We send people and kit out to clients' halls, showrooms and receptions, and we build our own equipment for it. The next thing I want is a walking humanoid robot with a woman's face: a full body with legs, arms, hands and hair. She greets visitors, talks, gestures and walks on level indoor floors, no stairs. People will stand close to her, so the eyes must follow, the lids blink, the mouth move with speech, and the brows and cheeks do something too. We'll build about 60 a year.

She should be adult-sized, between 1.5 and 1.85 m tall, and no more than 75 kg. Each hand has to hold 1.5 kg at arm's length. I need two hours of work on one charge. Keep her on 48 V like our other gear, and let us charge her without taking the battery out; our chargers give 54.6 V at 10 A. Our hoist sling goes on two M8 lifting eyes. No cable loops that a child could catch hold of.

One push on a stop button must cut every motor, and the arms mustn't come down on anybody when that happens. Our own technicians look after these on site, so a joint's drive should come out as a closed, tested unit that they swap without opening it. I don't want more than six kinds of those in the van for the big joints of legs, arms and neck.

---

**What 75 kg on two legs asks for**

At the mass limit she weighs 736 N. With a thigh of 356 mm, a shank of 362 mm and the ankle 64 mm above the floor, four cases size the limbs:

- Catching a stumble on one leg, knee at 90°: 736 N × 0.36 m × sin 45° = 187 N m at the knee.
- Standing on one leg, roll axis 108 mm from the middle: 736 × 0.108 = 79 N m.
- All weight on the sole's front edge, 158 mm ahead of the ankle: 736 × 0.158 = 116 N m.
- Arm held out with 1.5 kg at the knuckles: 1.5 × 9.81 × 0.606 = 9 N m. The arm itself adds about 13 N m (estimate: 5.2 kg, centred 0.25 m out).

**Decisions**

1. **The torso has no waist joint.** A waist drive would have to carry the whole upper body. Hip yaw of ±45° and neck yaw of ±60° already turn her to a visitor. Two 6 mm side plates, a pelvis block and three cross plates make a box, and the battery slides in from behind.

2. **Five kinds of drive cover 23 joints.** Each is a closed unit with its own bearing, reducer, motor, encoders and driver board.

| Joints | Count | Lasting / peak, N m |
|---|---|---|
| Hip pitch, knee | 4 | 75 / 225 |
| Hip roll, hip yaw | 4 | 76 / 150 |
| Ankles | 4 | 22 / 60 |
| Shoulder, upper arm, elbow | 8 | 28 / 57 |
| Forearm twist, neck yaw | 3 | 8.5 / 23 |

3. **Legs get planetary reducers and arms get strain wave sets.** At hip pitch and knee the ratio is 28:1. A 100:1 set on the same rotor would reflect (100/28)² = 13 times as much inertia into every footfall. Arms take no footfalls, and 100:1 gives them 28 N m lasting from the same motor that gives an ankle drive 22.

4. **The knee motor sits at the hip.** At the knee, its motor, bearing and gears alone (1.98 kg) would add 1.98 × 0.356² = 0.25 kg m² to the swinging leg, and the joint would be 142 mm across instead of 46. So two drives share the hip axis. One turns the thigh; the other turns a 50 mm crank, and a coupler as long as the thigh carries the motion down. The crank stays 22.5° from dead centre at both ends of the 135° travel. There 225 N m puts 225 / (0.05 × sin 22.5°) = 11.8 kN into the coupler. Its eyes are its smallest section: 2 × 5 × 10 mm beside each bush carry that at 118 MPa. The overhung 18 mm crank pin sees 11.8 kN × 5.3 mm / 573 mm³ = 109 MPa nominal. Crank and coupler are 42CrMo4.

5. **Two motors share each ankle.** One of these drives on pitch alone would give 60 × 66/55 = 72 N m, short of 116. Two, with 55 mm cranks and rods to a heel post 66 mm behind the ankle, give 144 N m together in pitch; driven against each other they roll the foot. Both stay up in the shank.

6. **The upper arm has brakes.** A spring-applied 0.4 N m brake behind 100:1 holds 40 N m before losses, against the arm's 22. The wrist is tilted by two push rods: 2 × 200 N × 17 mm = 6.8 N m with the hand straight.

7. **The face is soft skin on a hard skull.** A painted hard face cannot move its cheeks. The skin is silicone 2.6 mm thick. Eight steel studs moulded into it sit on magnets, five on the skull and three on the jaw. Twelve small servos drive eyes, lids, jaw and the six lines that pull brows, cheeks and mouth corners.

8. **Cables run through the joints.** Every drive has a hollow shaft, and in each limb one flat cable passes from board to board; each arm has a second one for its wrist and hand. Above each knee the ankle cable lies between the thigh halves in two turns, which the bending knee draws out.

9. **One contactor feeds all motion.** The stop button on the back opens its coil circuit. Only the computers' supply lies before it, so all 53 actuators lose power while the computers stay awake.

**How 60 a year gets made**

- Frames, brackets and plates: 7075-T6, milled. Pockets have cutter radii, and one hip plate, elbow bracket and forearm frame serves either side.
- Drive housings, caps, flanges and hubs: 7075-T6, turned, then milled or drilled.
- Shells, skull, palms and fingers: PA12, sintered. Sixty sets do not carry moulds for so many curved pieces. Walls are mostly 2.5 mm; outer shells are painted.
- Face and neck skins: silicone, pressed in moulds. The face skin's top edge rises 5° so that the mould halves shut at an angle.
- Eyeballs, irises and teeth: printed in resin. Soles: cut from rubber sheet.
- Bought: motors, reducers, bearings, brakes, servos, linear actuators, battery, converters, computers, depth camera, scanner, lifting eyes, wig.

**Order of assembly, and of taking apart**

1. Build, close and test each drive on the bench.
2. Build each leg from the hip plate down. Pin the knee between the two thigh halves, then tie the knee drive to the frame with two M4 × 80 screws.
3. Dowel and screw the legs to the pelvis block, then add side plates, bulkhead, power deck and neck plate.
4. Fit torso shells and battery, then arms from the shoulder outward, and hands.
5. Build the neck and head, set the skin on its magnets, tie its lines through the open back, and close the skull.

For a battery change, four screws free the door and two the pack.

**Does she meet the brief?**

- Height 1.5 to 1.85 m: met, 1.68 m with straight legs, hair included.
- Mass up to 75 kg: not shown yet. The estimated 67 kg leaves out leg and forearm brakes, a second contactor, cable covers and outside plugs; to be weighed with them.
- 1.5 kg in each hand: met. The shoulder needs about 22 of its lasting 28 N m; wrist and fingers have more in hand: 6.8 N m against 1.5 × 9.81 × 0.108 = 1.6 plus the hand's own weight, and 4 × 70 N × 7 mm = 2.0 N m against 1.5 × 9.81 × 0.042 = 0.6 with a handle in the bend of the fingers.
- Two hours: to be tested, as the mean of 340 W is an estimate. To last at 80% of its charge the pack must hold 340 × 2 / (46.8 × 0.8) = 18.2 Ah, plus the draw of the brakes and second contactor still to be added; 14.4 Ah would fall a fifth short. So it has 52 cells of size 21700 with 5 Ah each, 13 in series and 4 abreast: 46.8 V × 20 Ah = 936 Wh, which is 2.75 h when new and 2.2 h at 80%. They lie across the pack in 6 × 9 places of 22 mm, and so take 132 × 198 mm of its 154 × 210. At 80% there remain 936 × 0.8 / 2 − 340 = 34 W. The second contactor's coil takes 2 W, which leaves 32 W for 19 brakes (twelve leg drives, three twist drives, four wrist actuators), 1.7 W each. Whether brakes that are strong enough stay open on that has to be worked out with their size.
- 48 V, charging in place at 54.6 V and 10 A: met, through the pack's own socket, which an opening in the door leaves free.
- Hoist on two M8 eyes: met; each eye is rated for 140 kg. The slings rise close beside her head, so the wig comes off first, and a 250 mm spreader bar above her head, which goes out with her, keeps them apart.
- Walking on level floors: to be tested. Peak torques cover the cases above. Hip roll at 75 kg needs 79 N m against 76 lasting, though only while one leg carries her; at 67 kg it is 71. Ankle torque at the ends of travel also needs measuring.
- Moving face: all the asked motions are driven; how it looks is to be tested.
- Greeting and talking: camera, microphones and loudspeaker are in the model; how she follows and answers a visitor is to be tested.
- People close to her: open. At 220°/s a straight arm's fingertips move at 3.84 × 0.69 = 2.7 m/s, so limits on its speed and force must be worked out, then measured.
- No cable loops: missed until the last bare cables are covered. No slack hangs outside, but short pieces of cable lie bare at the wrists, hips, bent knees and inner shins. Whether a child's finger can hook them is to be tested. Each needs a stretch cover that leaves no gap behind it and clears the moving joint; a sleeve held only at its ends could be hooked as well.
- Stop cuts every motor: met for all 53 that move her as long as the contactor opens. It can weld shut, so a second one in series must be added. The computers' two fans and the laser scanner run on: either you allow that, or their supply moves behind the contactors.
- Arms must not come down: met only in part on the hoist, where brakes hold shoulder and elbow, though the forearm may twist and the hand sag. That stays open: twist drives and wrist actuators need brakes too. Missed when she stands free, because her legs fold and the arms come down with her. All twelve leg drives need spring-applied brakes, their size to be worked out. Locked in mid-step she can still topple, so a barrier keeps visitors more than 2.5 m from her feet while she walks: a raised arm comes down 1.33 + 0.69 = 2.02 m away, and the rest is for sliding, which a fall test must confirm. Twelve posts with 3 m belts at two heights go out with her and fence 9 × 9 m; the controller keeps her to the middle 3.5 × 3.5 m, 2.75 m from the belts. The button on her back is then out of reach, so an attendant stands by with the radio stop. He lets visitors in to her only while she stands still, held by a stand, and starts her walk only when all of them are outside the belts again.
- Closed drives, six kinds at most: met with five, or six with the servo that nods and tilts the head. The closed swap on site is missed: its gears and motor stay shut, but the lid or cover over its board must come off and the cables be drawn out of its shaft. Each drive needs its own length of every cable in its shaft, alike within a kind, with plugs outside the case. The brackets' ducts, now 6 to 12 mm wide, must make room for these plugs, and the swap is then to be tested.
- 60 a year: met by processes that need moulds only for the skins.

**She can still fall on a visitor**

The legs have no brakes. If she is stopped while standing, she folds, so until she has them she stands and walks only in the hoist's sling, kept taut as she goes: the lifting eyes are rated to carry her, not to catch her. Even on locked legs, with her weight over the ankles, 736 N × 0.088 / 1.32 = 49 N at the shoulders tips her backward, so a stand, not in the model either, must hold her while visitors are close. The model that follows has no leg or forearm brakes, second contactor, cable covers or plugs outside the drives yet. Leg and forearm brakes, the stand, the second contactor, the arms' limits, cable covers and the fall test that must confirm the barrier's distance hold up her release; plugs hold up only the series. Brakes, contactor, covers and plugs must together fit in the 8 kg left below the limit.

**Trade-offs I accept**

- The neck tips back 25° but nods only 14° forward, because the chin reaches the collar at about 16°, and at about 8° with the jaw wide open (estimates). So the controller also takes half a degree off the nod for each degree that the jaw opens.
- The root of the crank pin is a notch under changing load, hence its hardening and grinding; it needs a fatigue test, and so do the coupler's eyes, whose 118 MPa leaves out the notch of the bore.
- Thigh halves, and pelvis block with hip plates, have dowel holes reamed together. They are replaced as sets.

design.py (build123d, millimetres) builds the pieces and their assembly, and ends with product, the parts list, where each made piece names the folder of its shop programs. Its other words: bodies: what moves as one, the first standing still; joins: how the copies of a body hold; joints: a tree, each at 0 in the pose drawn; loops: pins that close a linkage; couples: gears, screws, belts and cables; cables: drawn only; order: each copy with the way it comes from, and how far; show: about six seconds of the product at work; bends: pressed aside as the other moves; yearly: how many are made in a year; spec: the ratings, loads, sizes and flows of such a product; drives: what moves each axis; tools: tool points with their payload; balances: it walks, flies, swims or balances; tolerances: datums, sizes and fits that matter, by piece. Part 1 of 7:

FILE: design.py
import functools
import math
from bisect import bisect
from collections import defaultdict
from itertools import accumulate, cycle
from types import SimpleNamespace as Sizes

from build123d import *


# ---------------------------------------------------------------- skeleton
LEG_X = 128  # middle of each leg
THIGH, SHANK = 356, 362
ANKLE_Y, ANKLE_Z = 10, 64
THIGH_LEAN, SHANK_LEAN, LEG_TURN = 10, 11, -5
YAW_X, YAW_Y, ROLL_Z = 108, 18, 920  # where the hip's yaw and roll axes cross
SHOULDER_X, SHOULDER_Y, SHOULDER_Z = 194, -5, 1310
UPPER_ARM, FOREARM = 240, 258
ARM_SWING, FOREARM_TURN, WRIST_BEND = 1, 25, 16
ARM_SPREAD, ELBOW_BEND = {"left": 12, "right": 11}, {"left": 27, "right": 25}
EYE_Y, EYE_Z = -23, 1526  # the head's origin, level with the eyes
NECK_Y = 12

# ---------------------------------------------------------------- shells
WALL = 2.5
SEAM = 0.6
BOND = 0.15  # glue line under armour and skin
FAR = 600  # clear of any piece

# ---------------------------------------------------------------- screws and fits
PITCH = {1.6: 0.35, 2: 0.4, 2.5: 0.45, 3: 0.5, 4: 0.7, 5: 0.8, 6: 1, 8: 1.25}
CLEAR = {1.6: 1.9, 2: 2.4, 2.5: 2.9, 3: 3.4, 4: 4.5, 5: 5.5, 6: 6.6, 8: 9}
HEAD_D = {1.6: 3, 2: 3.8, 2.5: 4.5, 3: 5.5, 4: 7, 5: 8.5, 6: 10, 8: 13}
SLIP = 0.04  # comes off a pilot's diameter
TIGHT = 0.03  # interference of a press fit
PIN_FIT = 0.02  # a dowel is so tight in one piece and so free in the other
PIN_SLOT = 0.5  # a dowel's slot is so much longer than wide
LEAD_IN = 0.4

CUT, KEEP = Mode.SUBTRACT, Mode.INTERSECT
X, Y, Z = (1, 0, 0), (0, 1, 0), (0, 0, 1)
NX, NY, NZ = (-1, 0, 0), (0, -1, 0), (0, 0, -1)
AXES = {"x": Vector(X), "y": Vector(Y), "z": Vector(Z)}
sin, cos = (lambda a: math.sin(math.radians(a))), (lambda a: math.cos(math.radians(a)))


# ================================================================ features
def across(axis, at):
    """The sketch plane square to an axis: (y, z) for x, (x, z) for y, (x, y) for z."""
    return {"x": Plane.YZ.offset(at), "y": Plane.XZ.offset(-at), "z": Plane.XY.offset(at)}[axis]


def spot(axis, centre, at):
    return across(axis, at).from_local_coords(centre)


def circle_of(pcd, count, start=0, centre=(0, 0)):
    return [(centre[0] + pcd / 2 * cos(start + 360 * k / count), centre[1] + pcd / 2 * sin(start + 360 * k / count)) for k in range(count)]


def box(u0, u1, v0, v1, r=0):
    return [(u0, v0, r), (u1, v0, r), (u1, v1, r), (u0, v1, r)]


def flipped(points):
    return [(-p[0], *p[1:]) for p in points]


def both(half):
    """A whole outline from its half at u >= 0."""
    return half + flipped([p for p in half if p[0]])[::-1]


def outline(points):
    """A closed wire through corners (u, v) or (u, v, radius); radii shrink where a side is too short for them."""
    corners, count, runs = [Vector(p[0], p[1]) for p in points], len(points), []
    sides = [(corners[k - 1] - here, corners[(k + 1) % count] - here) for k, here in enumerate(corners)]
    halves = [back.get_angle(on) / 2 for back, on in sides]
    reaches = [(p[2] if len(p) > 2 and half < 89.9 else 0) * cos(half) / sin(half) for p, half in zip(points, halves)]
    for k, (here, (back, on), half) in enumerate(zip(corners, sides, halves)):
        reach = reaches[k] and reaches[k] * min(1, back.length / (reaches[k] + reaches[k - 1]), on.length / (reaches[k] + reaches[(k + 1) % count]))
        back, on = back.normalized(), on.normalized()
        runs.append((here + back * reach, here + (back + on).normalized() * reach * (1 - sin(half)) / cos(half), here + on * reach) if reach else (here,))
    edges = [Edge.make_three_point_arc(*run) for run in runs if len(run) == 3]
    edges += [Edge.make_line(a[-1], b[0]) for a, b in zip(runs, runs[1:] + runs[:1]) if (a[-1] - b[0]).length > 1e-6]
    return Wire(edges)


def slab(axis, points, start, end, mode=Mode.ADD):
    """An outline, or several, extruded along an axis."""
    with BuildSketch(across(axis, start)) as sketch:
        for one in points if isinstance(points[0], list) else [points]:
            add(Face(outline(one)))
    extrude(sketch.sketch, end - start, dir=AXES[axis], mode=mode)


def disc(axis, centres, d, start, end, mode=Mode.ADD, bore=0):
    """Round bosses or holes along an axis."""
    with BuildSketch(across(axis, start)) as sketch:
        with Locations(*(centres if isinstance(centres, list) else [centres])):
            Circle(d / 2)
            if bore:
                Circle(bore / 2, mode=CUT)
    extrude(sketch.sketch, end - start, dir=AXES[axis], mode=mode)


def blended(axis, points, centre, d, r, start, end):
    """An outline and a circle as one, with the corners between them rounded for a cutter."""
    with BuildSketch(across(axis, start)) as sketch:
        add(Face(outline(points)))
        with Locations(centre):
            Circle(d / 2)
        corners = [Vector(*p[:2]) for p in points]
        fillet([v for v in sketch.vertices() if abs(math.dist((v.X, v.Y), centre) - d / 2) < 1e-4 and abs(v.Y - centre[1]) > 1e-4 and Vector(v) not in corners], r)
    extrude(sketch.sketch, end - start, dir=AXES[axis])


def swung(points, angle, about=(0, 0)):
    """Points (x, z) turned about +y."""
    return [(about[0] + p[0] * cos(angle) + p[1] * sin(angle), about[1] - p[0] * sin(angle) + p[1] * cos(angle), *p[2:]) for p in points]


def smooth(axis, points, start, end, mode):
    """A closed curve through the points, extruded."""
    with BuildSketch(across(axis, start)) as sketch:
        add(Face(Wire([Edge.make_spline([Vector(*p) for p in points], periodic=True)])))
    extrude(sketch.sketch, end - start, dir=AXES[axis], mode=mode)


def tapped(axis, centres, d, face, depth):
    """Blind threads; the tap drill runs three pitches deeper."""
    disc(axis, centres, d, face, face + depth, CUT)
    disc(axis, centres, round(d - PITCH[d], 1), face, face + depth + math.copysign(3 * PITCH[d], depth), CUT)


def reamed(axis, centres, d, face, depth):
    """Blind pin holes; the drill runs ahead of the reamer."""
    disc(axis, centres, d, face, face + depth, CUT)
    disc(axis, centres, round(d - 0.2, 1), face, face + depth + math.copysign(1.5, depth), CUT)


def counterbored(axis, centres, d, face, seat, end):
    disc(axis, centres, CLEAR[d], face, end, CUT)
    disc(axis, centres, math.ceil(2 * HEAD_D[d] + 1) / 2, face, seat, CUT)


def countersunk(axis, centres, d, face, end):
    """For ISO 10642 heads."""
    for centre in centres:
        mouth = Plane(spot(axis, centre, face), z_dir=AXES[axis] * (end - face)).location
        turned(rings((0, 0), (2.24 * d, 0), (CLEAR[d], 1.12 * d - CLEAR[d] / 2), (CLEAR[d], abs(end - face)), (0, abs(end - face))), CUT, mouth)


def dowel_slots(axis, centres, d, start, end, toward=(0, 0)):
    """For dowels that only stop a piece from turning: the slots point toward the pilot or pin that centres it."""
    with BuildSketch(across(axis, start)) as sketch:
        for u, v in centres:
            with Locations((u, v)):
                SlotOverall(d + PIN_FIT + PIN_SLOT, d + PIN_FIT, rotation=math.degrees(math.atan2(v - toward[1], u - toward[0])))
    extrude(sketch.sketch, end - start, dir=AXES[axis], mode=CUT)


def duct(start, end, d):
    """A slanted hole for a lead."""
    way = Vector(end) - Vector(start)
    turned(box(0, d / 2, 0, way.length), CUT, Plane(start, z_dir=way).location)


def lead_in(axis, centre, d, face, way):
    """A chamfer at the mouth of a bore that runs that way along the axis."""
    turned(rings((0, 0), (d + 2 * LEAD_IN, 0), (d, LEAD_IN), (0, LEAD_IN)), CUT, Plane(spot(axis, centre, face), z_dir=AXES[axis] * way).location)


def turned(profile, mode=Mode.ADD, at=Location()):
    """A profile (r, z) revolved about z."""
    with BuildSketch(Plane(at) * Plane.XZ.location) as sketch:
        add(Face(outline(profile)))
    revolve(sketch.sketch, Axis.Z.located(at), mode=mode)


def rings(*steps):
    """The profile of a stepped round piece from (diameter, z) corners; a third number chamfers that corner."""
    corners, out = [Vector(s[0] / 2, s[1]) for s in steps], []
    for k, s in enumerate(steps):
        sides = [(corners[j] - corners[k]).normalized() * s[2] for j in (k - 1, (k + 1) % len(steps))] if len(s) > 2 else [Vector()]
        out += [tuple(corners[k] + side)[:2] for side in sides]
    return list(dict.fromkeys(out))


def paired(points):
    return points + flipped([p for p in points if p[0]])


def other_hand(part):
    with BuildPart() as twin:
        add(part.mirror(Plane.YZ))
    return twin.part


# ================================================================ sculpted bodies
def oval(row, turn):
    """The point of a row (z, x0, x1, y0, y1, front, back, mid) at an angle from +x; front and back: 2 an ellipse, 4 nearly square."""
    z, x0, x1, y0, y1, front, back, mid = row
    power, deep = (back, y1 - mid) if sin(turn) > 0 else (front, y0 - mid)
    return Vector((x0 + x1) / 2 + (x1 - x0) / 2 * math.copysign(abs(round(cos(turn), 9)) ** (2 / power), cos(turn)), mid + deep * abs(round(sin(turn), 9)) ** (2 / power), z)


def spaced(row, start, count):
    """Points at even steps along half of a row."""
    fine = [oval(row, start + k * 0.75) for k in range(241)]
    run = [0, *accumulate((b - a).length for a, b in zip(fine, fine[1:]))]
    spots = [(bisect(run, s := run[-1] * k / count) - 1, s) for k in range(1, count)]
    return [fine[0], *(fine[i] + (fine[i + 1] - fine[i]) * ((s - run[i]) / (run[i + 1] - run[i])) for i, s in spots), fine[-1]], run[-1] / count


def section(row, count=12):
    halves = [(spaced(row, start, count), way) for start, way in ((0, 1), (180, -1))]
    return Wire([Edge.make_spline(points, [Vector(0, way * step), Vector(0, -way * step)], parameters=list(range(count + 1)), scale=False) for (points, step), way in halves])


def even(rows, count):
    """Rows at even steps, on curves that pass through the given ones and never overshoot them."""
    steps = [math.hypot(b[0] - a[0], max(abs(v - u) for u, v in zip(a[1:5], b[1:5]))) for a, b in zip(rows, rows[1:])]
    rates = [[(v - u) / h for u, v in zip(a, b)] for a, b, h in zip(rows, rows[1:], steps)]
    slopes = [rates[0], *([2 * p * q / (p + q) if p * q > 0 else 0 for p, q in zip(a, b)] for a, b in zip(rates, rates[1:])), rates[-1]]
    out = []
    for i in range(count):
        s, k = i * sum(steps) / (count - 1), 0
        while k < len(steps) - 1 and s > steps[k]:
            s, k = s - steps[k], k + 1
        t, h = s / steps[k], steps[k]
        out.append([(1 + 2 * t) * (1 - t) ** 2 * a + t * (1 - t) ** 2 * h * p + t * t * (3 - 2 * t) * b + t * t * (t - 1) * h * q for a, b, p, q in zip(rows[k], rows[k + 1], slopes[k], slopes[k + 1])])
    return out


def sunk(rows, depth):
    """The rows of the surface that lies so deep under the given one."""
    out = []
    for k, row in enumerate(rows):
        a, b = rows[max(k - 1, 0)], rows[min(k + 1, len(rows) - 1)]
        lean = [math.atan2((b[i] - a[i]) * way, b[0] - a[0]) for i, way in zip((1, 2, 3, 4), (1, -1, 1, -1))]
        drop = depth * sum(map(math.sin, lean)) / 4
        inward = [max((abs(depth) - math.copysign(1, depth) * drop * math.sin(t)) / math.cos(t), 0.2 * abs(depth)) for t in lean]
        out.append([row[0] - drop, *(row[i] + way * math.copysign(min(w, 2.5 * abs(depth)), depth) for i, way, w in zip((1, 2, 3, 4), (1, -1, 1, -1), inward)), *row[5:]])
    return out


@functools.cache
def skin(rows, depth=0, count=22):
    """A smooth solid through rows that rise along z, or the one so deep under it."""
    return Solid.make_loft([section(row) for row in sunk(even(rows, count), depth)])


def hull(points):
    """A faceted solid round corner points."""
    with BuildPart(mode=Mode.PRIVATE) as solid:
        ConvexPolyhedron(points, align=Align.NONE)
    return solid.part

# ================================================================ standard parts
NEEDLES = {"BK1210": (12, 16, 10), "BK2012": (20, 26, 12)}  # closed drawn cup needle bearings to DIN 618: shaft, outside, length
THRUST_WASHERS, THRUST, END_PLAY = {12: 24, 20: 36}, 1.5, 0.1  # to ISO 6525: the outside for each shaft, the thickness
SHOULDER_THREAD, SHOULDER_NECK, WASHER = 11, 2.6, 1.6  # of the shoulder screws, and of their washers to ISO 7089


def screw(d, length, head, top, key):
    with BuildPart() as part:
        turned(rings((0, -length), (d, -length, 0.12 * d), *head, (0, top)))
        slab("z", circle_of(key / cos(30), 6), top - 0.4 * d, top, CUT)
    return part.part


def make_cap_screw(d, length):
    return screw(d, length, [(d, 0), (HEAD_D[d], 0), (HEAD_D[d], d, 0.1 * d)], d, 0.8 * d)


def make_countersunk_screw(d, length):
    return screw(d, length, [(d, -0.62 * d), (2.24 * d, 0)], 0, 0.62 * d)


def make_tapping_screw(d, length):
    return screw(d, length, [(d, 0), (1.9 * d, 0), (1.9 * d, 0.4 * d), (1.25 * d, 0.83 * d)], 0.83 * d, 0.6 * d)


def make_pin(d, length):
    with BuildPart() as pin:
        turned(rings((0, 0), (d, 0, 0.1 * d), (d, length, 0.1 * d), (0, length)))
    return pin.part


def ring(bore, d, start, end):
    with BuildPart() as part:
        disc("z", (0, 0), d, start, end, bore=bore)
    return part.part


def make_insert(d, length):
    return ring(d, d + 1, -length, 0)


def make_shoulder_screw(length):
    """To ISO 7379, with a shoulder of 8 and a thread M6."""
    neck, tip = -length - SHOULDER_NECK, -length - SHOULDER_THREAD
    with BuildPart() as part:
        turned(rings((0, tip), (6, tip, 0.6), (6, neck), (4.6, neck), (4.6, -length), (8 - PIN_FIT, -length, 0.3), (8 - PIN_FIT, 0), (13, 0), (13, 5.5, 0.5), (0, 5.5)))
        slab("z", circle_of(4 / cos(30), 6), 2.2, 5.5, CUT)
    return part.part


def make_nut(d, key, high):
    with BuildPart() as nut:
        slab("z", circle_of(key / cos(30), 6), 0, high)
        disc("z", (0, 0), d, 0, high, CUT)
    return nut.part


def make_washer():
    return ring(6.4, 12, 0, WASHER)


def make_needle_bearing(name):
    """Its mouth lies on z = 0."""
    d, outside, length = NEEDLES[name]
    with BuildPart() as cup:
        turned(rings((d + 0.03, 0), (outside, 0), (outside, length, 0.5), (0, length), (0, length - outside / 26), (d + 0.03, length - outside / 26)))
    return cup.part


def make_thrust_washer(d):
    return ring(d + 0.25, THRUST_WASHERS[d], 0, THRUST)


# ================================================================ joint drives
# A drive's z axis points to its output; z = 0 is the nose of its gear case. From the front: output flange in a crossed roller
# bearing, reducer, motor housing with rotor bearing, brake and frameless motor, encoder rings, driver board, cap, lid.
PROUD = 1  # the output face stands so far before the nose
OUTPUT_PILOT, RING_PILOT, CAP_PILOT = 2.5, 1.5, 3
CROSS_WIDE = 8  # crossed roller bearings: 8 wide, 16 larger outside than their bore
CROSS_CLAMP = 0.15  # the seats of both their rings are so much too short, so that the screws clamp the rings
ROTOR_BEARING_WIDE = 7  # its outer ring is pressed against a shoulder and held there by a light retaining ring
RETAINER = Sizes(thick=0.5, wall=1.6, gap=4, groove=0.6, deep=0.4, edge=0.9)
BRAKE_DISC, BRAKE_GAP = 1, 0.3  # the gap is wider than the rotor's end play
TUBE_BEARINGS = {12: (18, 4), 8: (12, 3.5)}  # ball bearings 6701 and MR128 for each wire tube: outside, width
WEB, CAP_FLANGE, LID_THICK, LID_RIB = 3, 2.5, 1.6, 4
BOARD_THICK, BOARD_ROOM = 1.6, 5.4
BOARD_SCREW, CLOSING_SCREW, CASE_DOWEL = 2, 2.5, 3
# Strain wave component sets with short cups, sizes 20 and 17, as they are sold; room: the bore that the cup needs; screws: through the circular spline;
# boss_turn: sets the boss's screws between the clamp disc's own screws and dowels
CUP_20 = Sizes(od=70, pcd=62, screws=12, pitch=50.8, long=14, spline=6, generator=5.2, room=53, boss=32, bore=16, boss_pcd=24, boss_count=12, boss_turn=15)
CUP_17 = Sizes(od=60, pcd=54, screws=6, pitch=43.2, long=12.5, spline=5, generator=5, room=45, boss=27.2, bore=11, boss_pcd=19, boss_count=6, boss_turn=0)
CUP_BOSS, CUP_WALL, CUP_PLAY, CUP_WASHER = 2, 0.5, 1, 1.5  # thickness of boss and wall, room at both ends, the washer under the screws
CUP_SCREW, CUP_HOLE, SPLINE_HOLES, SPLINE_SEAT = 3, 3.5, 12, 2
SHAFT_FLAT = 0.5  # drives the sun gear or wave generator
LARGE_TRACK, SMALL_TRACK = (30, 40), (24, 31)  # diameters of the rotor encoder's magnet track; the board's sensor lies over one of its edges


def planetary_set(module, sun, large, small, planets):
    """A compound (Wolfrom) set by its teeth: the sun and the fixed ring mesh with the large step of each planet, the output ring with the small one."""
    fixed, output = sun + 2 * large, sun + large + small
    return Sizes(module=module, sun=sun, large=large, small=small, planets=planets, fixed=fixed, output=output, ratio=(1 + fixed / sun) / (1 - fixed * small / (output * large)))


def drive_size(name, gears=None, cup=None, **sizes):
    """gears: a planetary set, or cup: a strain wave set."""
    k = Sizes(name=name, family=name, lift=0, gears=gears, cup=cup, tie_holes=[], **sizes)
    k.cross_od = k.cross + 2 * CROSS_WIDE
    k.nose = k.pcd - HEAD_D[k.screw] - 1.5
    k.seat = -k.lip - CROSS_WIDE  # back of the output bearing
    k.case_end = k.seat - k.spigot
    k.ring_end = k.seat - k.floor - cup.long if cup else k.case_end - k.ring  # back of the fixed gear
    k.top = k.ring_end - CUP_PLAY if cup else k.ring_end + RING_PILOT  # the motor housing's face round the shaft
    k.gear_bore = k.cross + 10
    k.tip, k.flat = k.top + k.stub, k.top + 1  # the rotor shaft's end, and where its flat begins
    k.web_end = k.top - WEB
    k.race_top = k.top - RETAINER.edge - RETAINER.groove  # front of the rotor bearing
    k.hub_end = k.race_top - ROTOR_BEARING_WIDE - 1
    k.dish = k.hub_end - 0.5  # the rotor hub's face
    k.stack_top = k.web_end - k.lead
    k.stack_end = k.stack_top - k.stack
    k.tube_seat = k.dish - 2.5  # of the wire tube's bearing in the rotor hub
    k.housing_end = k.stack_end - k.winding - 1.5
    k.mount = k.housing_end - CAP_FLANGE  # the face that a link takes at the back
    k.board_z = k.housing_end - 1
    k.cap_end = k.board_z - BOARD_THICK - BOARD_ROOM
    k.lid_end = k.cap_end - LID_THICK
    k.holes = circle_of(k.pcd, k.count, 180 / k.count)
    k.front_holes = circle_of(cup.pcd, cup.screws) if cup else k.holes
    k.boss_holes = circle_of(cup.boss_pcd, cup.boss_count, cup.boss_turn) if cup else []
    k.closing_holes = circle_of(k.pcd, 2, 90)
    k.case_dowel = (-k.pcd / 2, 0)
    k.out_holes = circle_of(k.out_pcd, k.out_count, 180 / k.out_count)
    k.gear_dowels = circle_of(k.dowel_pcd, 2, k.dowel_turn)
    k.gear_holes = [c for turn in k.gear_turns for c in circle_of(k.gear_pcd, 2, turn)]
    k.gear_screw_seat = PROUD - 0.5 - math.ceil(k.gear_screw)
    k.board_holes = circle_of(k.board - 6, 3, 90)
    k.encoder = max(k.rotor, k.track[1])  # outside of the rotor's encoder ring
    return k


# hub, floor: how far the reducer's output stands into the output bearing, and behind it; stub: how far the rotor shaft stands out of its housing
HIP = drive_size("Hip", od=142, pcd=134, screw=4, count=8, step=4.2, lip=2.5, cross=100, spigot=5, ring=10, pilot=50, out_pcd=68, out_screw=5, out_count=8,
                 gear_screw=5, gear_pcd=80, gear_turns=(0, 45, 135), dowel=5, dowel_long=20, dowel_pcd=80, dowel_turn=90, hub=3, floor=2.5, gears=planetary_set(1.25, 25, 25, 20, 5),
                 threads=(11, 8), stator=125, stack=12, winding=5, air_gap=101, rotor=88, lead=6.5, shaft=17, shaft_bearing=26, tube=12, board=72, track=LARGE_TRACK, plug_x=17, stub=10.5)
HIP.tie_holes = circle_of(HIP.pcd, HIP.count, -45)[:3]  # right through the drive, for the screws that tie the knee's to the thigh frame
YAW = drive_size("Yaw", od=104, pcd=95, screw=4, count=8, step=4.2, lip=4, cross=60, spigot=6, ring=10, pilot=30, out_pcd=48, out_screw=5, out_count=8,
                 gear_screw=5, gear_pcd=48, gear_turns=(45, 90, 135), dowel=5, dowel_long=14, dowel_pcd=48, dowel_turn=0, hub=3.5, floor=3, gears=planetary_set(1, 24, 21, 18, 5),
                 threads=(10, 8), stator=85, stack=23, winding=5.5, air_gap=63, rotor=51, lead=6.5, shaft=17, shaft_bearing=26, tube=12, board=72, track=LARGE_TRACK, plug_x=17, stub=11)
ARM_FAMILY = dict(od=74, pcd=67, screw=3, count=4, lip=4, cross=40, pilot=20, out_pcd=30, out_screw=4, out_count=6,
                  gear_screw=4, gear_pcd=30, gear_turns=(60, 120), dowel=4, dowel_long=14, dowel_pcd=33.5, dowel_turn=0, hub=4, floor=2,
                  stator=60, stack=10, winding=4.5, air_gap=43, rotor=33, lead=8, shaft=12, shaft_bearing=21, tube=8, board=46, track=SMALL_TRACK, plug_x=12, stub=5.5)
ARM = drive_size("Arm", cup=CUP_20, step=3, spigot=1.5, threads=(6, 8.5), **ARM_FAMILY)
ANKLE = drive_size("Ankle", gears=planetary_set(0.8, 26, 14, 13, 5), step=3.2, spigot=6.5, ring=7, threads=(9, 8.5), **ARM_FAMILY)
ANKLE.family, ANKLE.lift = ARM.name, ANKLE.top - ARM.top  # it is shorter, and has only its reducer, its two housings and its wire tube to itself
TWIST = drive_size("Twist", cup=CUP_17, od=64, pcd=57, screw=3, count=4, step=3, lip=2.5, cross=30, spigot=1.5, pilot=14, out_pcd=22, out_screw=3, out_count=4,
                   gear_screw=2.5, gear_pcd=23, gear_turns=(20, 90), dowel=2.5, dowel_long=12, dowel_pcd=23.5, dowel_turn=-20, hub=2.5, floor=2.5,
                   threads=(8.5, 6.5), stator=50, stack=8, winding=4, air_gap=35, rotor=26, lead=8, shaft=12, shaft_bearing=21, tube=8, board=46, track=SMALL_TRACK, plug_x=12, stub=5.5)
DOWELLED = (ARM, ANKLE)  # to their links
LARGE, CLOSING_SEAT = (HIP, YAW), -7  # the large drives may be held by the front screws, and so have closing screws there too
CAGE = 1  # of the planets
FINS, FIN_D, FIN_HIGH = 32, 7, 22  # cooling flutes round the yaw drums
CABLE_SLOT, HOOD_HIGH = 9, 3.6
COIL_GAP = (20, 15)  # the brake's lead passes between two coils
PHASE_HOLES = [(-8.3 + 12.6 * n, -20.6) for n in range(3)]  # for the motor's leads in the large board
PHASE_PADS, BRAKE_PADS = [(-5.3 + 7.8 * n, -13.85) for n in range(3)], [(-17.8, 11), (-15.5, 14)]  # and in the small one


def gear_case_profile(k):
    end, nose = k.case_end + CROSS_CLAMP, [(k.od, 0, 0.6)] if k.cup else [(k.nose - SLIP, 0, LEAD_IN), (k.nose - SLIP, -k.step), (k.od, -k.step, 0.6)]
    return rings((k.cross + 10, 0, LEAD_IN), *nose, (k.od, end, 0.6), (k.cross_od, end, LEAD_IN), (k.cross_od, -k.lip), (k.cross + 10, -k.lip))


def make_gear_case(k):
    with BuildPart() as case:
        turned(gear_case_profile(k))
        if k.cup:
            counterbored("z", k.front_holes, k.screw, 0, -k.step, k.case_end)
        else:
            disc("z", k.holes + k.tie_holes, CLEAR[k.screw], 0, k.case_end, CUT)
        if k in LARGE:
            counterbored("z", k.closing_holes, CLOSING_SCREW, 0, CLOSING_SEAT, k.case_end)
    return case.part


def output_flange_profile(k):
    top, end, bore = PROUD + OUTPUT_PILOT, k.seat + k.hub + CROSS_CLAMP, k.tube - TIGHT
    return rings((bore, top, LEAD_IN), (k.pilot - SLIP, top, LEAD_IN), (k.pilot - SLIP, PROUD), (k.cross + 6, PROUD, LEAD_IN), (k.cross + 6, -k.lip),
                 (k.cross, -k.lip), (k.cross, end, LEAD_IN), (bore, end, LEAD_IN))


def make_output_flange(k):
    with BuildPart() as flange:
        turned(output_flange_profile(k))
        disc("z", k.out_holes, k.out_screw, PROUD, k.seat, CUT)
        counterbored("z", k.gear_holes, k.gear_screw, PROUD, k.gear_screw_seat, k.seat)
        disc("z", k.gear_dowels, k.dowel - PIN_FIT, PROUD, k.seat, CUT)
    return flange.part


def clamp_disc_profile(k):
    top, face, bore, pilot = k.seat + k.hub, k.seat - k.floor, k.tube + 1, k.cup.bore - PIN_FIT
    return rings((bore, top), (k.cross, top, LEAD_IN), (k.cross, k.seat), (k.cross + 6, k.seat), (k.cross + 6, face), (pilot, face), (pilot, face - 3, LEAD_IN), (bore, face - 3))


def make_clamp_disc(k):
    """Holds the output bearing's inner ring and carries the flexspline by its boss, so that the diaphragm stays free."""
    top, face = k.seat + k.hub, k.seat - k.floor
    with BuildPart() as clamp:
        turned(clamp_disc_profile(k))
        disc("z", k.gear_holes, k.gear_screw, top, face, CUT)
        disc("z", k.gear_dowels, k.dowel + PIN_FIT, top, face, CUT)
        disc("z", k.boss_holes, CUP_SCREW, top, face, CUT)
    return clamp.part


def make_cup_washer(k):
    """Inside the cup, between its boss and the heads of its screws."""
    with BuildPart() as washer:
        disc("z", (0, 0), k.cup.boss, 0, CUP_WASHER, bore=k.cup.bore + 0.4)
        disc("z", k.boss_holes, CUP_HOLE, 0, CUP_WASHER, CUT)
    return washer.part


def cup_housing_profile(k):
    seat, room = k.ring_end + k.cup.spline, k.seat - k.floor - CUP_BOSS + CUP_WALL + CUP_PLAY
    return rings((k.gear_bore, k.seat), (k.cross_od - SLIP, k.seat, LEAD_IN), (k.cross_od - SLIP, k.case_end), (k.od, k.case_end, 0.6), (k.od, seat - SPLINE_SEAT, 0.6),
                 (k.cup.od, seat - SPLINE_SEAT, LEAD_IN), (k.cup.od, seat), (k.cup.room, seat), (k.cup.room, room, 0.5), (k.gear_bore, room))


def make_cup_housing(k):
    """Clamps the output bearing's outer ring, and centres the circular spline by its outside."""
    with BuildPart() as housing:
        turned(cup_housing_profile(k))
        disc("z", k.front_holes, CLEAR[k.screw], k.case_end, k.ring_end, CUT)
    return housing.part


def motor_housing_profile(k):
    seat, rim, lip = k.shaft_bearing - PIN_FIT, k.stator - 3, k.ring_end + SPLINE_SEAT
    if k.cup:
        front = [(k.cup.room, k.top), (k.cup.room, k.ring_end), (k.cup.od, k.ring_end), (k.cup.od, lip, LEAD_IN), (k.od, lip, 0.6)]
    else:
        front = [(k.gear_bore - SLIP, k.top, LEAD_IN), (k.gear_bore - SLIP, k.ring_end), (k.od, k.ring_end, 0.6)]
    return [rings((seat, k.top, 0.3), *front, (k.od, k.housing_end, 0.6), (k.stator + 0.05, k.housing_end, LEAD_IN), (k.stator + 0.05, k.stack_top), (rim, k.stack_top), (rim, k.hub_end),
                  (k.shaft_bearing - 3, k.hub_end), (k.shaft_bearing - 3, k.hub_end + 1), (seat, k.hub_end + 1)), (k.shaft_bearing + 3, rim)]


def retainer_groove(k):
    """Its diameter and its two sides."""
    return k.shaft_bearing + 2 * RETAINER.deep, k.race_top, k.race_top + RETAINER.groove


def make_motor_housing(k):
    profile, (hub, rim) = motor_housing_profile(k)
    with BuildPart() as housing:
        turned(profile)
        disc("z", (0, 0), *retainer_groove(k), CUT)
        disc("z", (0, 0), rim, k.hub_end, k.web_end, CUT, bore=hub)
        tapped("z", k.front_holes, k.screw, k.ring_end, -k.threads[0])
        tapped("z", k.holes, k.screw, k.housing_end, k.threads[1])
        tapped("z", k.closing_holes, CLOSING_SCREW, k.housing_end, 5)
        if k in LARGE:
            tapped("z", k.closing_holes, CLOSING_SCREW, k.ring_end, -7.5)
        if k is HIP:
            disc("z", k.tie_holes, CLEAR[k.screw], k.ring_end, k.housing_end, CUT)
        if k is ANKLE:
            disc("z", k.case_dowel, CASE_DOWEL - PIN_FIT, k.ring_end, k.housing_end, CUT)
        if k is ARM:
            reamed("z", k.case_dowel, CASE_DOWEL - PIN_FIT, k.housing_end, 6)
        if k is YAW:
            disc("z", circle_of(k.od + FIN_D - 3, FINS, 180 / FINS), FIN_D, k.housing_end, k.housing_end + FIN_HIGH, CUT)
    return housing.part


def make_retaining_ring(bore):
    """One turn of flat spring wire, whose gap closes as it goes into the bore."""
    outside = bore + 2 * RETAINER.deep
    with BuildPart() as retainer:
        disc("z", (0, 0), outside, 0, RETAINER.thick, bore=outside - 2 * RETAINER.wall)
        slab("z", box(0, outside, -RETAINER.gap / 2, RETAINER.gap / 2), 0, RETAINER.thick, CUT)
    return retainer.part


def rotor_hub_profile(k):
    seat, rim, end, (race, wide) = k.hub_end + 1, k.stack_top + 1, k.housing_end + 3, TUBE_BEARINGS[k.tube]
    return rings((k.tube + 1, k.tip), (k.shaft, k.tip, LEAD_IN), (k.shaft, seat), (k.shaft + 3, seat), (k.shaft + 3, rim), (k.rotor + 4, rim), (k.rotor + 4, k.stack_top), (k.rotor - SLIP, k.stack_top),
                 (k.rotor - SLIP, end, LEAD_IN), (k.rotor - 4, end), (k.rotor - 4, k.tube_seat - wide), (race, k.tube_seat - wide, LEAD_IN), (race, k.tube_seat), (race - 1.5, k.tube_seat), (race - 1.5, k.tube_seat + 0.5), (k.tube + 1, k.tube_seat + 0.5))


def make_rotor_hub(k):
    with BuildPart() as hub:
        turned(rotor_hub_profile(k))
        if k in LARGE:  # room for the bearing's boss
            disc("z", (0, 0), k.rotor - 4, k.dish, k.stack_top + 1, CUT, bore=k.shaft + 3)
        slab("z", box(k.shaft / 2 - SHAFT_FLAT, k.shaft, -k.shaft, k.shaft), k.flat, 0, CUT)
    return hub.part


def cap_room(k):
    return max(k.board + 1.6, k.nose - 6)


def cap_profile(k):
    top, pilot, lip, land = k.housing_end + CAP_PILOT, k.stator + 0.05 - SLIP, k.stator - 2.4, k.board_z - BOARD_THICK
    step = [(cap_room(k), k.housing_end + 0.5), (lip, k.housing_end + 0.5)] if lip > cap_room(k) + 1 else []
    return rings((lip, top), (pilot, top, LEAD_IN), (pilot, k.housing_end), (k.od, k.housing_end), (k.od, k.mount, 0.6), (k.nose - SLIP, k.mount), (k.nose - SLIP, k.cap_end, 0.5),
                 (k.board - 14, k.cap_end), (k.board - 14, land), (cap_room(k), land), *step)


def make_cap(k):
    """Open at the back between the three lugs of the board, whose plugs and solder holes are reached from there."""
    with BuildPart() as cap:
        turned(cap_profile(k))
        with BuildSketch(across("z", k.cap_end)):
            Circle(cap_room(k) / 2 - 0.2)
            with PolarLocations(k.board / 2 - 6 + k.od / 2, 3, 90):
                SlotOverall(k.od, 6, mode=CUT)
            offset(amount=-2.6)
            offset(amount=2.6)
        extrude(amount=BOARD_ROOM, dir=AXES["z"], mode=CUT)
        disc("z", k.board_holes, BOARD_SCREW, k.board_z, k.cap_end, CUT)
        disc("z", k.holes + k.tie_holes, CLEAR[k.screw], k.housing_end, k.mount, CUT)
        countersunk("z", k.closing_holes, CLOSING_SCREW, k.mount, k.housing_end)
        if k is ARM:
            disc("z", k.case_dowel, CASE_DOWEL + PIN_FIT, k.housing_end, k.mount, CUT)
    return cap.part


def make_lid(k):
    """Shuts a cap. The cable comes in under a hood; the knee's comes through the shaft."""
    with BuildPart() as lid:
        if k is HIP:
            disc("z", (0, 0), cap_room(k) - 1.2, k.cap_end, k.cap_end + LID_RIB, bore=cap_room(k) - 4.6)
            disc("z", circle_of(cap_room(k), 3, 90), 16, k.cap_end, 0, CUT)
        disc("z", (0, 0), k.nose - 0.6, k.cap_end, k.lid_end)
        countersunk("z", k.board_holes, BOARD_SCREW, k.lid_end, k.cap_end)
        if k is not HIP:
            half, top = CABLE_SLOT / 2, k.lid_end - HOOD_HIGH
            slab("x", [(-half - 1, k.lid_end), (-half - 1, top - 1, 2), (half + 1, top - 1, 2), (half + 1, k.lid_end)], -4, k.plug_x + 6)
            slab("x", [(-half, k.lid_end), (-half, top, 1), (half, top, 1), (half, k.lid_end)], -3, FAR, CUT)
            slab("z", box(-3, k.plug_x + 4, -half, half), k.cap_end, k.lid_end, CUT)
    return lid.part


def make_wire_tube(k):
    """Pressed in flush with the output face; its far end is the stop for the encoder ring."""
    return ring(k.tube - 1, k.tube, k.housing_end + 1.5, PROUD)


def make_tube_bearing_outer_ring(k):
    race, wide = TUBE_BEARINGS[k.tube]
    return ring((k.tube + race) / 2 + 0.1, race, k.tube_seat - wide, k.tube_seat)


def make_tube_bearing_inner_ring(k):
    race, wide = TUBE_BEARINGS[k.tube]
    return ring(k.tube, (k.tube + race) / 2 - 0.1, k.tube_seat - wide, k.tube_seat)


def make_output_bearing_outer_ring(k):
    return ring(k.cross + CROSS_WIDE + 0.1, k.cross_od, k.seat, -k.lip)


def make_output_bearing_inner_ring(k):
    return ring(k.cross, k.cross + CROSS_WIDE - 0.1, k.seat, -k.lip)


def make_output_seal(k):
    with BuildPart() as seal:
        turned(rings((k.cross + 6, -0.4), (k.cross + 10, -0.4), (k.cross + 10, 0.4 - k.lip), (k.cross + 8.6, 0.4 - k.lip), (k.cross + 8.6, -1.2), (k.cross + 6, -1.2)))
    return seal.part


# The reducers are bought: their gears are drawn at the pitch circles, and the wave generator's bearing is left out
def planet_rows(k):
    """The front of the planets, the step between their two gears, and their back."""
    front, back = k.seat - k.floor - 0.3, k.top + 0.2 + CAGE
    return front, (front + back) / 2, back


def make_ring_gear(k):
    """Clamps the output bearing's outer ring; the motor housing is centred in it."""
    (_, step, _), back, d = planet_rows(k), k.top + 0.1, k.gears.module * k.gears.fixed
    with BuildPart() as gear:
        turned(rings((k.cross_od - SLIP, k.seat, LEAD_IN), (k.cross_od - SLIP, k.case_end), (k.od - 1, k.case_end), (k.od - 1, k.ring_end), (k.gear_bore, k.ring_end, LEAD_IN),
                     (k.gear_bore, back), (d, back), (d, step), (k.cross + 12, step), (k.cross + 12, k.seat)))
        disc("z", k.holes + k.tie_holes, CLEAR[k.screw], k.case_end, k.ring_end, CUT)
        if k in LARGE:
            disc("z", k.closing_holes, CLEAR[CLOSING_SCREW], k.case_end, k.ring_end, CUT)
        if k is ANKLE:
            dowel_slots("z", [k.case_dowel], CASE_DOWEL, k.case_end, k.ring_end)
    return gear.part


def make_output_ring_gear(k):
    """Its hub is centred by the output bearing, whose inner ring it holds."""
    top, floor, end, d = k.seat + k.hub, k.seat - k.floor, planet_rows(k)[1] + 0.2, k.gears.module * k.gears.output
    rim = max(k.cross + 7, d + 8 * k.gears.module)
    with BuildPart() as gear:
        turned(rings((k.tube + 1, top), (k.cross, top, LEAD_IN), (k.cross, k.seat), (k.cross + 6, k.seat), (k.cross + 6, k.seat - 0.5), (rim, k.seat - 0.5), (rim, end), (d, end), (d, floor), (k.tube + 1, floor)))
        disc("z", k.gear_holes, k.gear_screw, top, floor, CUT)
        dowel_slots("z", k.gear_dowels, k.dowel, top, floor)
    return gear.part


def make_planet_set(k):
    g, (front, step, back) = k.gears, planet_rows(k)
    orbit = g.module * (g.sun + g.large)
    with BuildPart() as planets:
        disc("z", circle_of(orbit, g.planets), g.module * g.small - 0.2, front, step)
        disc("z", circle_of(orbit, g.planets), g.module * g.large - 0.2, step, back)
        disc("z", (0, 0), orbit + 8, back, back - CAGE, bore=orbit - 8)
    return planets.part


def bore_flat(k, end):
    with BuildSketch(across("z", k.flat + 0.3)) as flat:
        Circle(k.shaft / 2 + 1)
        with Locations((0.02 - SHAFT_FLAT - k.shaft / 2, 0)):
            Rectangle(2 * k.shaft, 2 * k.shaft, mode=CUT)
    extrude(flat.sketch, end - k.flat - 0.3)


def shaft_gear(k, d, front, back):
    """What sits on the rotor shaft; its collar holds the bearing's inner ring."""
    with BuildPart() as gear:
        turned(rings((k.shaft - TIGHT, front), (d, front), (d, back), (k.shaft + 3, back), (k.shaft + 3, k.race_top), (k.shaft - TIGHT, k.race_top)))
        bore_flat(k, k.tip)
    return gear.part


def make_sun_gear(k):
    return shaft_gear(k, k.gears.module * k.gears.sun, planet_rows(k)[0], k.top + 0.5)


def make_circular_spline(k):
    front = k.ring_end + k.cup.spline
    with BuildPart() as spline:
        disc("z", (0, 0), k.cup.od - PIN_FIT, k.ring_end, front, bore=k.cup.pitch + 0.2)
        disc("z", circle_of(k.cup.pcd, SPLINE_HOLES), CUP_HOLE, k.ring_end, front, CUT)
    return spline.part


def make_flexspline(k):
    face, d = k.seat - k.floor, k.cup.pitch
    floor = face - CUP_BOSS
    with BuildPart() as cup:
        turned(rings((k.cup.bore, face), (k.cup.boss, face), (k.cup.boss, floor + CUP_WALL), (d, floor + CUP_WALL), (d, k.ring_end), (d - 2 * CUP_WALL, k.ring_end), (d - 2 * CUP_WALL, floor), (k.cup.bore, floor)))
        disc("z", k.boss_holes, CUP_HOLE, face, floor, CUT)
    return cup.part


def make_wave_generator(k):
    return shaft_gear(k, k.cup.pitch - 2 * CUP_WALL - 0.2, k.ring_end + k.cup.generator, k.ring_end)


def make_rotor_bearing_outer_ring(k):
    return ring(k.shaft + 4.1, k.shaft_bearing, k.hub_end + 1, k.race_top)


def make_rotor_bearing_inner_ring(k):
    return ring(k.shaft, k.shaft + 3.9, k.hub_end + 1, k.race_top)


def make_stator(k):
    coil, top, end = k.stator - 4.5, k.stack_top, k.stack_end
    with BuildPart() as stator:
        turned(rings((k.air_gap, top), (k.air_gap + 1, top), (k.air_gap + 1, top + k.winding, 1), (coil, top + k.winding, 1), (coil, top), (k.stator, top), (k.stator, end), (coil, end),
                     (coil, end - k.winding, 1), (k.air_gap + 1, end - k.winding, 1), (k.air_gap + 1, end), (k.air_gap, end)))
        if k is ARM:
            disc("z", COIL_GAP, 3, -FAR, 0, CUT)
    return stator.part


def make_rotor(k):
    return ring(k.rotor, k.air_gap - 1.2, k.stack_end, k.stack_top)


def make_brake(k):
    return ring(k.shaft_bearing + 3.1, k.air_gap - 1, k.dish + BRAKE_DISC + BRAKE_GAP, k.web_end)


def make_brake_disc(k):
    return ring(k.shaft_bearing + 4, k.air_gap - 2, k.dish, k.dish + BRAKE_DISC)


def make_rotor_encoder_ring(k):
    with BuildPart() as target:
        turned(rings((k.tube + 11, k.housing_end + 1.5), (k.encoder, k.housing_end + 1.5), (k.encoder, k.housing_end + 3), (k.rotor - 4.1, k.housing_end + 3), (k.rotor - 4.1, k.housing_end + 4), (k.tube + 11, k.housing_end + 4)))
    return target.part


def make_output_encoder_ring(k):
    return ring(k.tube + 0.05, k.tube + 9, k.housing_end + 1.5, k.housing_end + 4)


def make_driver_board(k):
    with BuildPart() as board:
        disc("z", (0, 0), k.board, 0, BOARD_THICK, bore=k.tube + 1)
        disc("z", k.board_holes, 2.2, 0, BOARD_THICK, CUT)
        if k is HIP:
            disc("z", PHASE_HOLES, 2.1, 0, BOARD_THICK, CUT)
    return board.part


def rear_seat(axis, centre, k, face, end, dowel=None):
    """The bore and screw holes by which a link takes a drive's cap or nose; dowel: the angle at which an arm drive's dowel stands."""
    disc(axis, centre, k.nose, face, end, CUT)
    disc(axis, circle_of(k.pcd, k.count, 180 / k.count, centre), CLEAR[k.screw], face, end, CUT)
    if dowel is not None:
        disc(axis, circle_of(k.pcd, 1, dowel, centre), CASE_DOWEL + PIN_FIT, face, end, CUT)


def output_seat(axis, centre, k, face, end, seat=None):
    """The pilot bore and screw holes by which a link sits on an output flange; the dowels of the largest stand out of it, and drive the link."""
    holes = circle_of(k.out_pcd, k.out_count, 180 / k.out_count, centre)
    disc(axis, centre, k.pilot, face, end, CUT)
    lead_in(axis, centre, k.pilot, face, end - face)
    if seat is None:
        countersunk(axis, holes, k.out_screw, end, face)
    else:
        counterbored(axis, holes, k.out_screw, end, seat, face)
    if k is HIP:
        dowel_slots(axis, k.gear_dowels, k.dowel, face, end)


# ================================================================ pelvis and hips
# Links are drawn for the left side, x outward. Pieces of the torso stand in the robot's own coordinates.
FRAME_X, FRAME_PLATE = 48, 6  # inner faces and thickness of the side plates
WAIST_Z, WAIST_THICK = 998, 12
PELVIS_X, PELVIS_RIB, PELVIS_FRONT, PELVIS_BACK, PELVIS_BOTTOM = 40, 36, -52, 87, 884
RIB_STEP = (44, 902)  # y, z: before and under it the ribs make way for the yaw bracket of a leg that swings in and turns
WAIST_SCREWS = [(y, WAIST_Z - 6) for y in (-40, -10, 30, 72)]
HIP_PLATE, HIP_PLATE_SCREWS = 10, [(x, z) for x in (11, 31) for z in (ROLL_Z - 26, ROLL_Z + 26)]
HIP_DOWEL, HIP_DOWELS = 6, [(21, ROLL_Z - 26), (21, ROLL_Z + 26)]
IMU_Y, IMU_SCREWS, DOOR_SCREW_X = 0, 34, 24
ROLL_BRACKET_Y, BRACKET_THICK = (71, 82.5), 13  # faces of the upright; the ring over the yaw drum
ROLL_FACE_Y = PELVIS_BACK + HIP_PLATE - YAW.step - PROUD
YAW_TOP = ROLL_Z + 36  # the yaw drive hangs under the roll bracket
YAW_FACE = YAW_TOP + YAW.mount - PROUD
HIP_Y = ANKLE_Y - SHANK * sin(SHANK_LEAN) + THIGH * sin(THIGH_LEAN)
HIP_Z = ANKLE_Z + SHANK * cos(SHANK_LEAN) + THIGH * cos(THIGH_LEAN)
THIGH_IN, THIGH_OUT = -12.5, 19  # the thigh frame's faces between the two drums
PITCH_MOUNT = THIGH_IN - PROUD + HIP.mount
PITCH_RING, KNEE_RING = 12, 9
SADDLE, SADDLE_WALL = 16, 7  # the yaw bracket reaches so far over the pitch drum
COVER_THICK = 2
YAW_COVER_SCREWS, DRUM_COVER_SCREWS = (circle_of(k.pcd + 0.5, 4, 180)[:3] for k in (YAW, HIP))
ROLL_COVER_DEEP, ROLL_DUCT_R = 8, 57


def make_pelvis_block():
    shelf = WAIST_Z - WAIST_THICK
    with BuildPart() as block:
        slab("z", box(-FRAME_X, FRAME_X, PELVIS_FRONT, PELVIS_BACK), shelf, WAIST_Z)
        slab("z", both([(0, PELVIS_BACK), (PELVIS_X, PELVIS_BACK), (PELVIS_X, PELVIS_BACK - 12), (PELVIS_RIB, PELVIS_BACK - 24, 20), (PELVIS_RIB, PELVIS_FRONT + 76), (0, PELVIS_FRONT + 76)]), PELVIS_BOTTOM, shelf)
        slab("z", box(-PELVIS_RIB + 6, PELVIS_RIB - 6, PELVIS_FRONT, PELVIS_BACK - 19, 11), PELVIS_BOTTOM, shelf, CUT)
        slab("z", box(-FAR, FAR, PELVIS_FRONT, RIB_STEP[0]), PELVIS_BOTTOM, RIB_STEP[1], CUT)
        slab("z", box(-24, 24, 22, 58, 11), shelf, WAIST_Z, CUT)
        disc("z", [(s * IMU_SCREWS / 2, IMU_Y) for s in (1, -1)], 3, shelf, WAIST_Z, CUT)
        for s in (1, -1):
            tapped("x", WAIST_SCREWS, 5, s * FRAME_X, -s * 11)
        tapped("y", paired(HIP_PLATE_SCREWS), 6, PELVIS_BACK, -12)
        reamed("y", paired(HIP_DOWELS), HIP_DOWEL - PIN_FIT, PELVIS_BACK, -12)
        tapped("y", paired([(DOOR_SCREW_X, shelf)]), 4, PELVIS_BACK, -9)
    return block.part


def make_hip_plate():
    with BuildPart() as plate:
        disc("y", (0, 0), YAW.od + 4, 0, HIP_PLATE)
        slab("y", [(2 - YAW_X, -36, 6), (-30, -36), (-30, 36), (2 - YAW_X, 36, 6)], 0, HIP_PLATE)
        fillet(plate.edges().filter_by(Axis.Y).filter_by(lambda e: -50 < e.center().X < -20), 10)
        rear_seat("y", (0, 0), YAW, 0, HIP_PLATE)
        disc("y", [(x - YAW_X, z - ROLL_Z) for x, z in HIP_PLATE_SCREWS], CLEAR[6], 0, HIP_PLATE, CUT)
        disc("y", [(x - YAW_X, z - ROLL_Z) for x, z in HIP_DOWELS], HIP_DOWEL + PIN_FIT, 0, HIP_PLATE, CUT)
    return plate.part

def make_roll_cover():
    """On the roll drive's cap, with a duct that leads the leg's cable over the drum; x points up."""
    k, back, r = YAW, YAW.cap_end - ROLL_COVER_DEEP, YAW.nose / 2
    with BuildPart() as cover:
        turned([(0, k.cap_end), (r, k.cap_end), (r, back, 4), (0, back)])
        slab("y", [(0, k.cap_end), (k.od / 2 + 0.5, k.cap_end), (k.od / 2 + 0.5, -24), (ROLL_DUCT_R + 5, -24), (ROLL_DUCT_R + 5, back, 14), (0, back)], -6, 8)
        with BuildSketch(across("z", k.cap_end)):
            Circle(r - 3)
            with Locations(*k.board_holes):
                Circle(4.5, mode=CUT)
        extrude(amount=ROLL_COVER_DEEP - 2.5, dir=-AXES["z"], mode=CUT)
        slab("y", [(0, 0), (ROLL_DUCT_R + 2.5, 0), (ROLL_DUCT_R + 2.5, back + 2.5, 11.5), (0, back + 2.5)], -3, 5, CUT)
        counterbored("z", k.board_holes, BOARD_SCREW, back, k.cap_end - 3.6, k.cap_end)
    return cover.part


def make_roll_bracket():
    """From the roll output round the back of the yaw drum and over its top; its origin is where the two axes cross."""
    (front, rear), back, top, half, r = (y - YAW_Y for y in ROLL_BRACKET_Y), ROLL_FACE_Y - YAW_Y, YAW_TOP - ROLL_Z, YAW.od / 2, YAW.cross / 2 + 3
    with BuildPart() as bracket:
        slab("y", [(-r, -r, r), (r, -r, r), (half, -4, 20), (half, top), (-half, top), (-half, -4, 20)], 16, rear)
        disc("z", (0, 0), 2 * front, -FAR, top, CUT)
        slab("z", box(-half, half, -half, rear), top, top + BRACKET_THICK)
        slab("z", both([(0, -half), (half, -half, half), (half, rear - 22, 20), (r + 3, rear), (0, rear)]), -FAR, FAR, KEEP)
        disc("y", (0, 0), 2 * r, rear, back)
        slab("y", box(-3, 3, 0, top - 1, 3), 0, back, CUT)
        slab("z", box(-3, 3, front - 3, front + 8, 3), top - 5, top + BRACKET_THICK, CUT)
        slab("z", box(-3, 3, front - 8, front + 8, 3), top + BRACKET_THICK - 3, top + BRACKET_THICK, CUT)
        rear_seat("z", (0, 0), YAW, top, top + BRACKET_THICK)
        tapped("z", YAW_COVER_SCREWS, 3, top + BRACKET_THICK, -8)
        output_seat("y", (0, 0), YAW, back, 0, back - 12)
    return bracket.part


def make_yaw_bracket_left():
    """From the yaw output down the inner face of the pitch drum, with a saddle over the drum; its origin lies on the pitch axis."""
    x, y, top, inner = YAW_X - LEG_X, YAW_Y - HIP_Y, YAW_FACE - HIP_Z, PITCH_MOUNT - PITCH_RING
    r, under = HIP.od / 2 + 1, HIP.od / 2 + 10
    wide = r + SADDLE_WALL
    with BuildPart() as bracket:
        slab("x", [(-r, -r, r), (r, -r, r), (r, 4, 11), (wide, 14, 8), (wide, 48, 60), (y + 36, top - 12, 12), (y + 36, top), (y - 36, top), (y - 36, top - 16, 12), (-wide, 42, 60), (-wide, 14, 8), (-r, 4, 11)], inner, PITCH_MOUNT + SADDLE)
        slab("x", box(-FAR, FAR, -FAR, 17), PITCH_MOUNT, 0, CUT)
        disc("x", (0, 0), 2 * r, PITCH_MOUNT, 0, CUT)
        slab("z", [(inner, y - 36), (x + 36, y - 36, 36), (x + 36, y + 36, 36), (inner, y + 36)], under, top)
        slab("z", [(inner, y + 24), (inner + SADDLE + PITCH_RING, y + 52), (inner, y + 52)], top - 23, top, CUT)
        rear_seat("x", (0, 0), HIP, PITCH_MOUNT, inner)
        tapped("x", DRUM_COVER_SCREWS, 3, inner, 7.5)
        disc("z", (x, y), 60, under, top - 14, CUT)
        disc("z", (x, y), 60, 0, under, CUT)
        output_seat("z", (x, y), YAW, top, top - 14, top - 12)
        disc("x", (y, under + 7), 12, inner, x, CUT)
    return bracket.part


def make_yaw_bracket_right():
    return other_hand(make_yaw_bracket_left())


# ================================================================ thigh and knee
CRANK, CRANK_LEAN = 50, 22.5  # knee parallelogram: radius, angle behind the shank's axis
CRANK_PIN, CRANK_ROOT, LEVER_PIN = 18, 1, 12  # the crank's overhung pin and the radius at its root; the shank's pin is held at both ends
CRANK_DISC, CRANK_TIP, CRANK_GRIP = 46, 12, 3  # radii round hub and pin; what lies under the heads of its screws
COUPLER_WIDE, COUPLER_DEEP, COUPLER_WALL, COUPLER_PLAY, BUSH_WALL = 10, 14, 6, 0.3, 1
THIGH_FLOOR, BEAM_OUT, BEAM_IN = 7, 22, 16
KNEE_D, (KNEE_PIN, KNEE_CUP, KNEE_CUP_LONG) = 46, NEEDLES["BK2012"]
KNEE_HALF, KNEE_OUT = BEAM_IN - THRUST - END_PLAY, BEAM_IN + KNEE_CUP_LONG
KNEE_END = KNEE_OUT - 1.5
BEAM = [(-46, -46), (46, -46), (36, -130, 200), (40, 80 - THIGH, 60), (KNEE_D / 2, -THIGH - KNEE_D / 2, KNEE_D / 2 - 3), (-KNEE_D / 2, -THIGH - KNEE_D / 2, KNEE_D / 2 - 3), (-34, 80 - THIGH, 100)]
WALL_TOP, WALL_END, WALL_BACK = -80, 74 - THIGH, 4  # where the two halves meet
BEAM_ROOMS = [[(-34, -98, 6), (-6, -98, 6), (-6, -172, 6), (-31, -172, 6)], [(-30, -190, 6), (-6, -190, 6), (-6, -254, 6), (-27, -254, 6)]]
THIGH_SCREWS = [(-36, -88), (-3, -88), (-31, -181), (-3, -181), (-27, -274), (-3, -274)]
LID_ROOM = [(-FAR, FAR), (-FAR, WALL_TOP)]  # front edge of the room for crank and coupler; the frame keeps a rib before it
KNEE_TIES, TIE_PAD = circle_of(HIP.pcd, HIP.count, 90)[:2], 6  # long screws draw the knee drive and the lid's ring onto that rib, where the crank never comes
FRAME_ROOM = [(TIE_PAD, FAR), (TIE_PAD, 60, 5), (-14, 54, 20), (-44, 20, 20), (-44, -20, 20), (-23, -42, 20), (-23, WALL_TOP, 4.5)]
THIGH_DOWELS, THIGH_DUCT = [(-26, -88), (-25, -263)], (-19, -9)
THIGH_SHELL_SCREWS = [(-18, -120), (-16, -240)]
ROD_ROOM = [(46, -191), (22, -221, 40), (19, -252, 14), (46, -258)]  # the long ankle rod's upper eye enters it when the knee is folded
KNEE_FACE = THIGH_OUT - HIP.step - PROUD
CRANK_THICK = KNEE_FACE - COUPLER_WIDE / 2 - COUPLER_PLAY
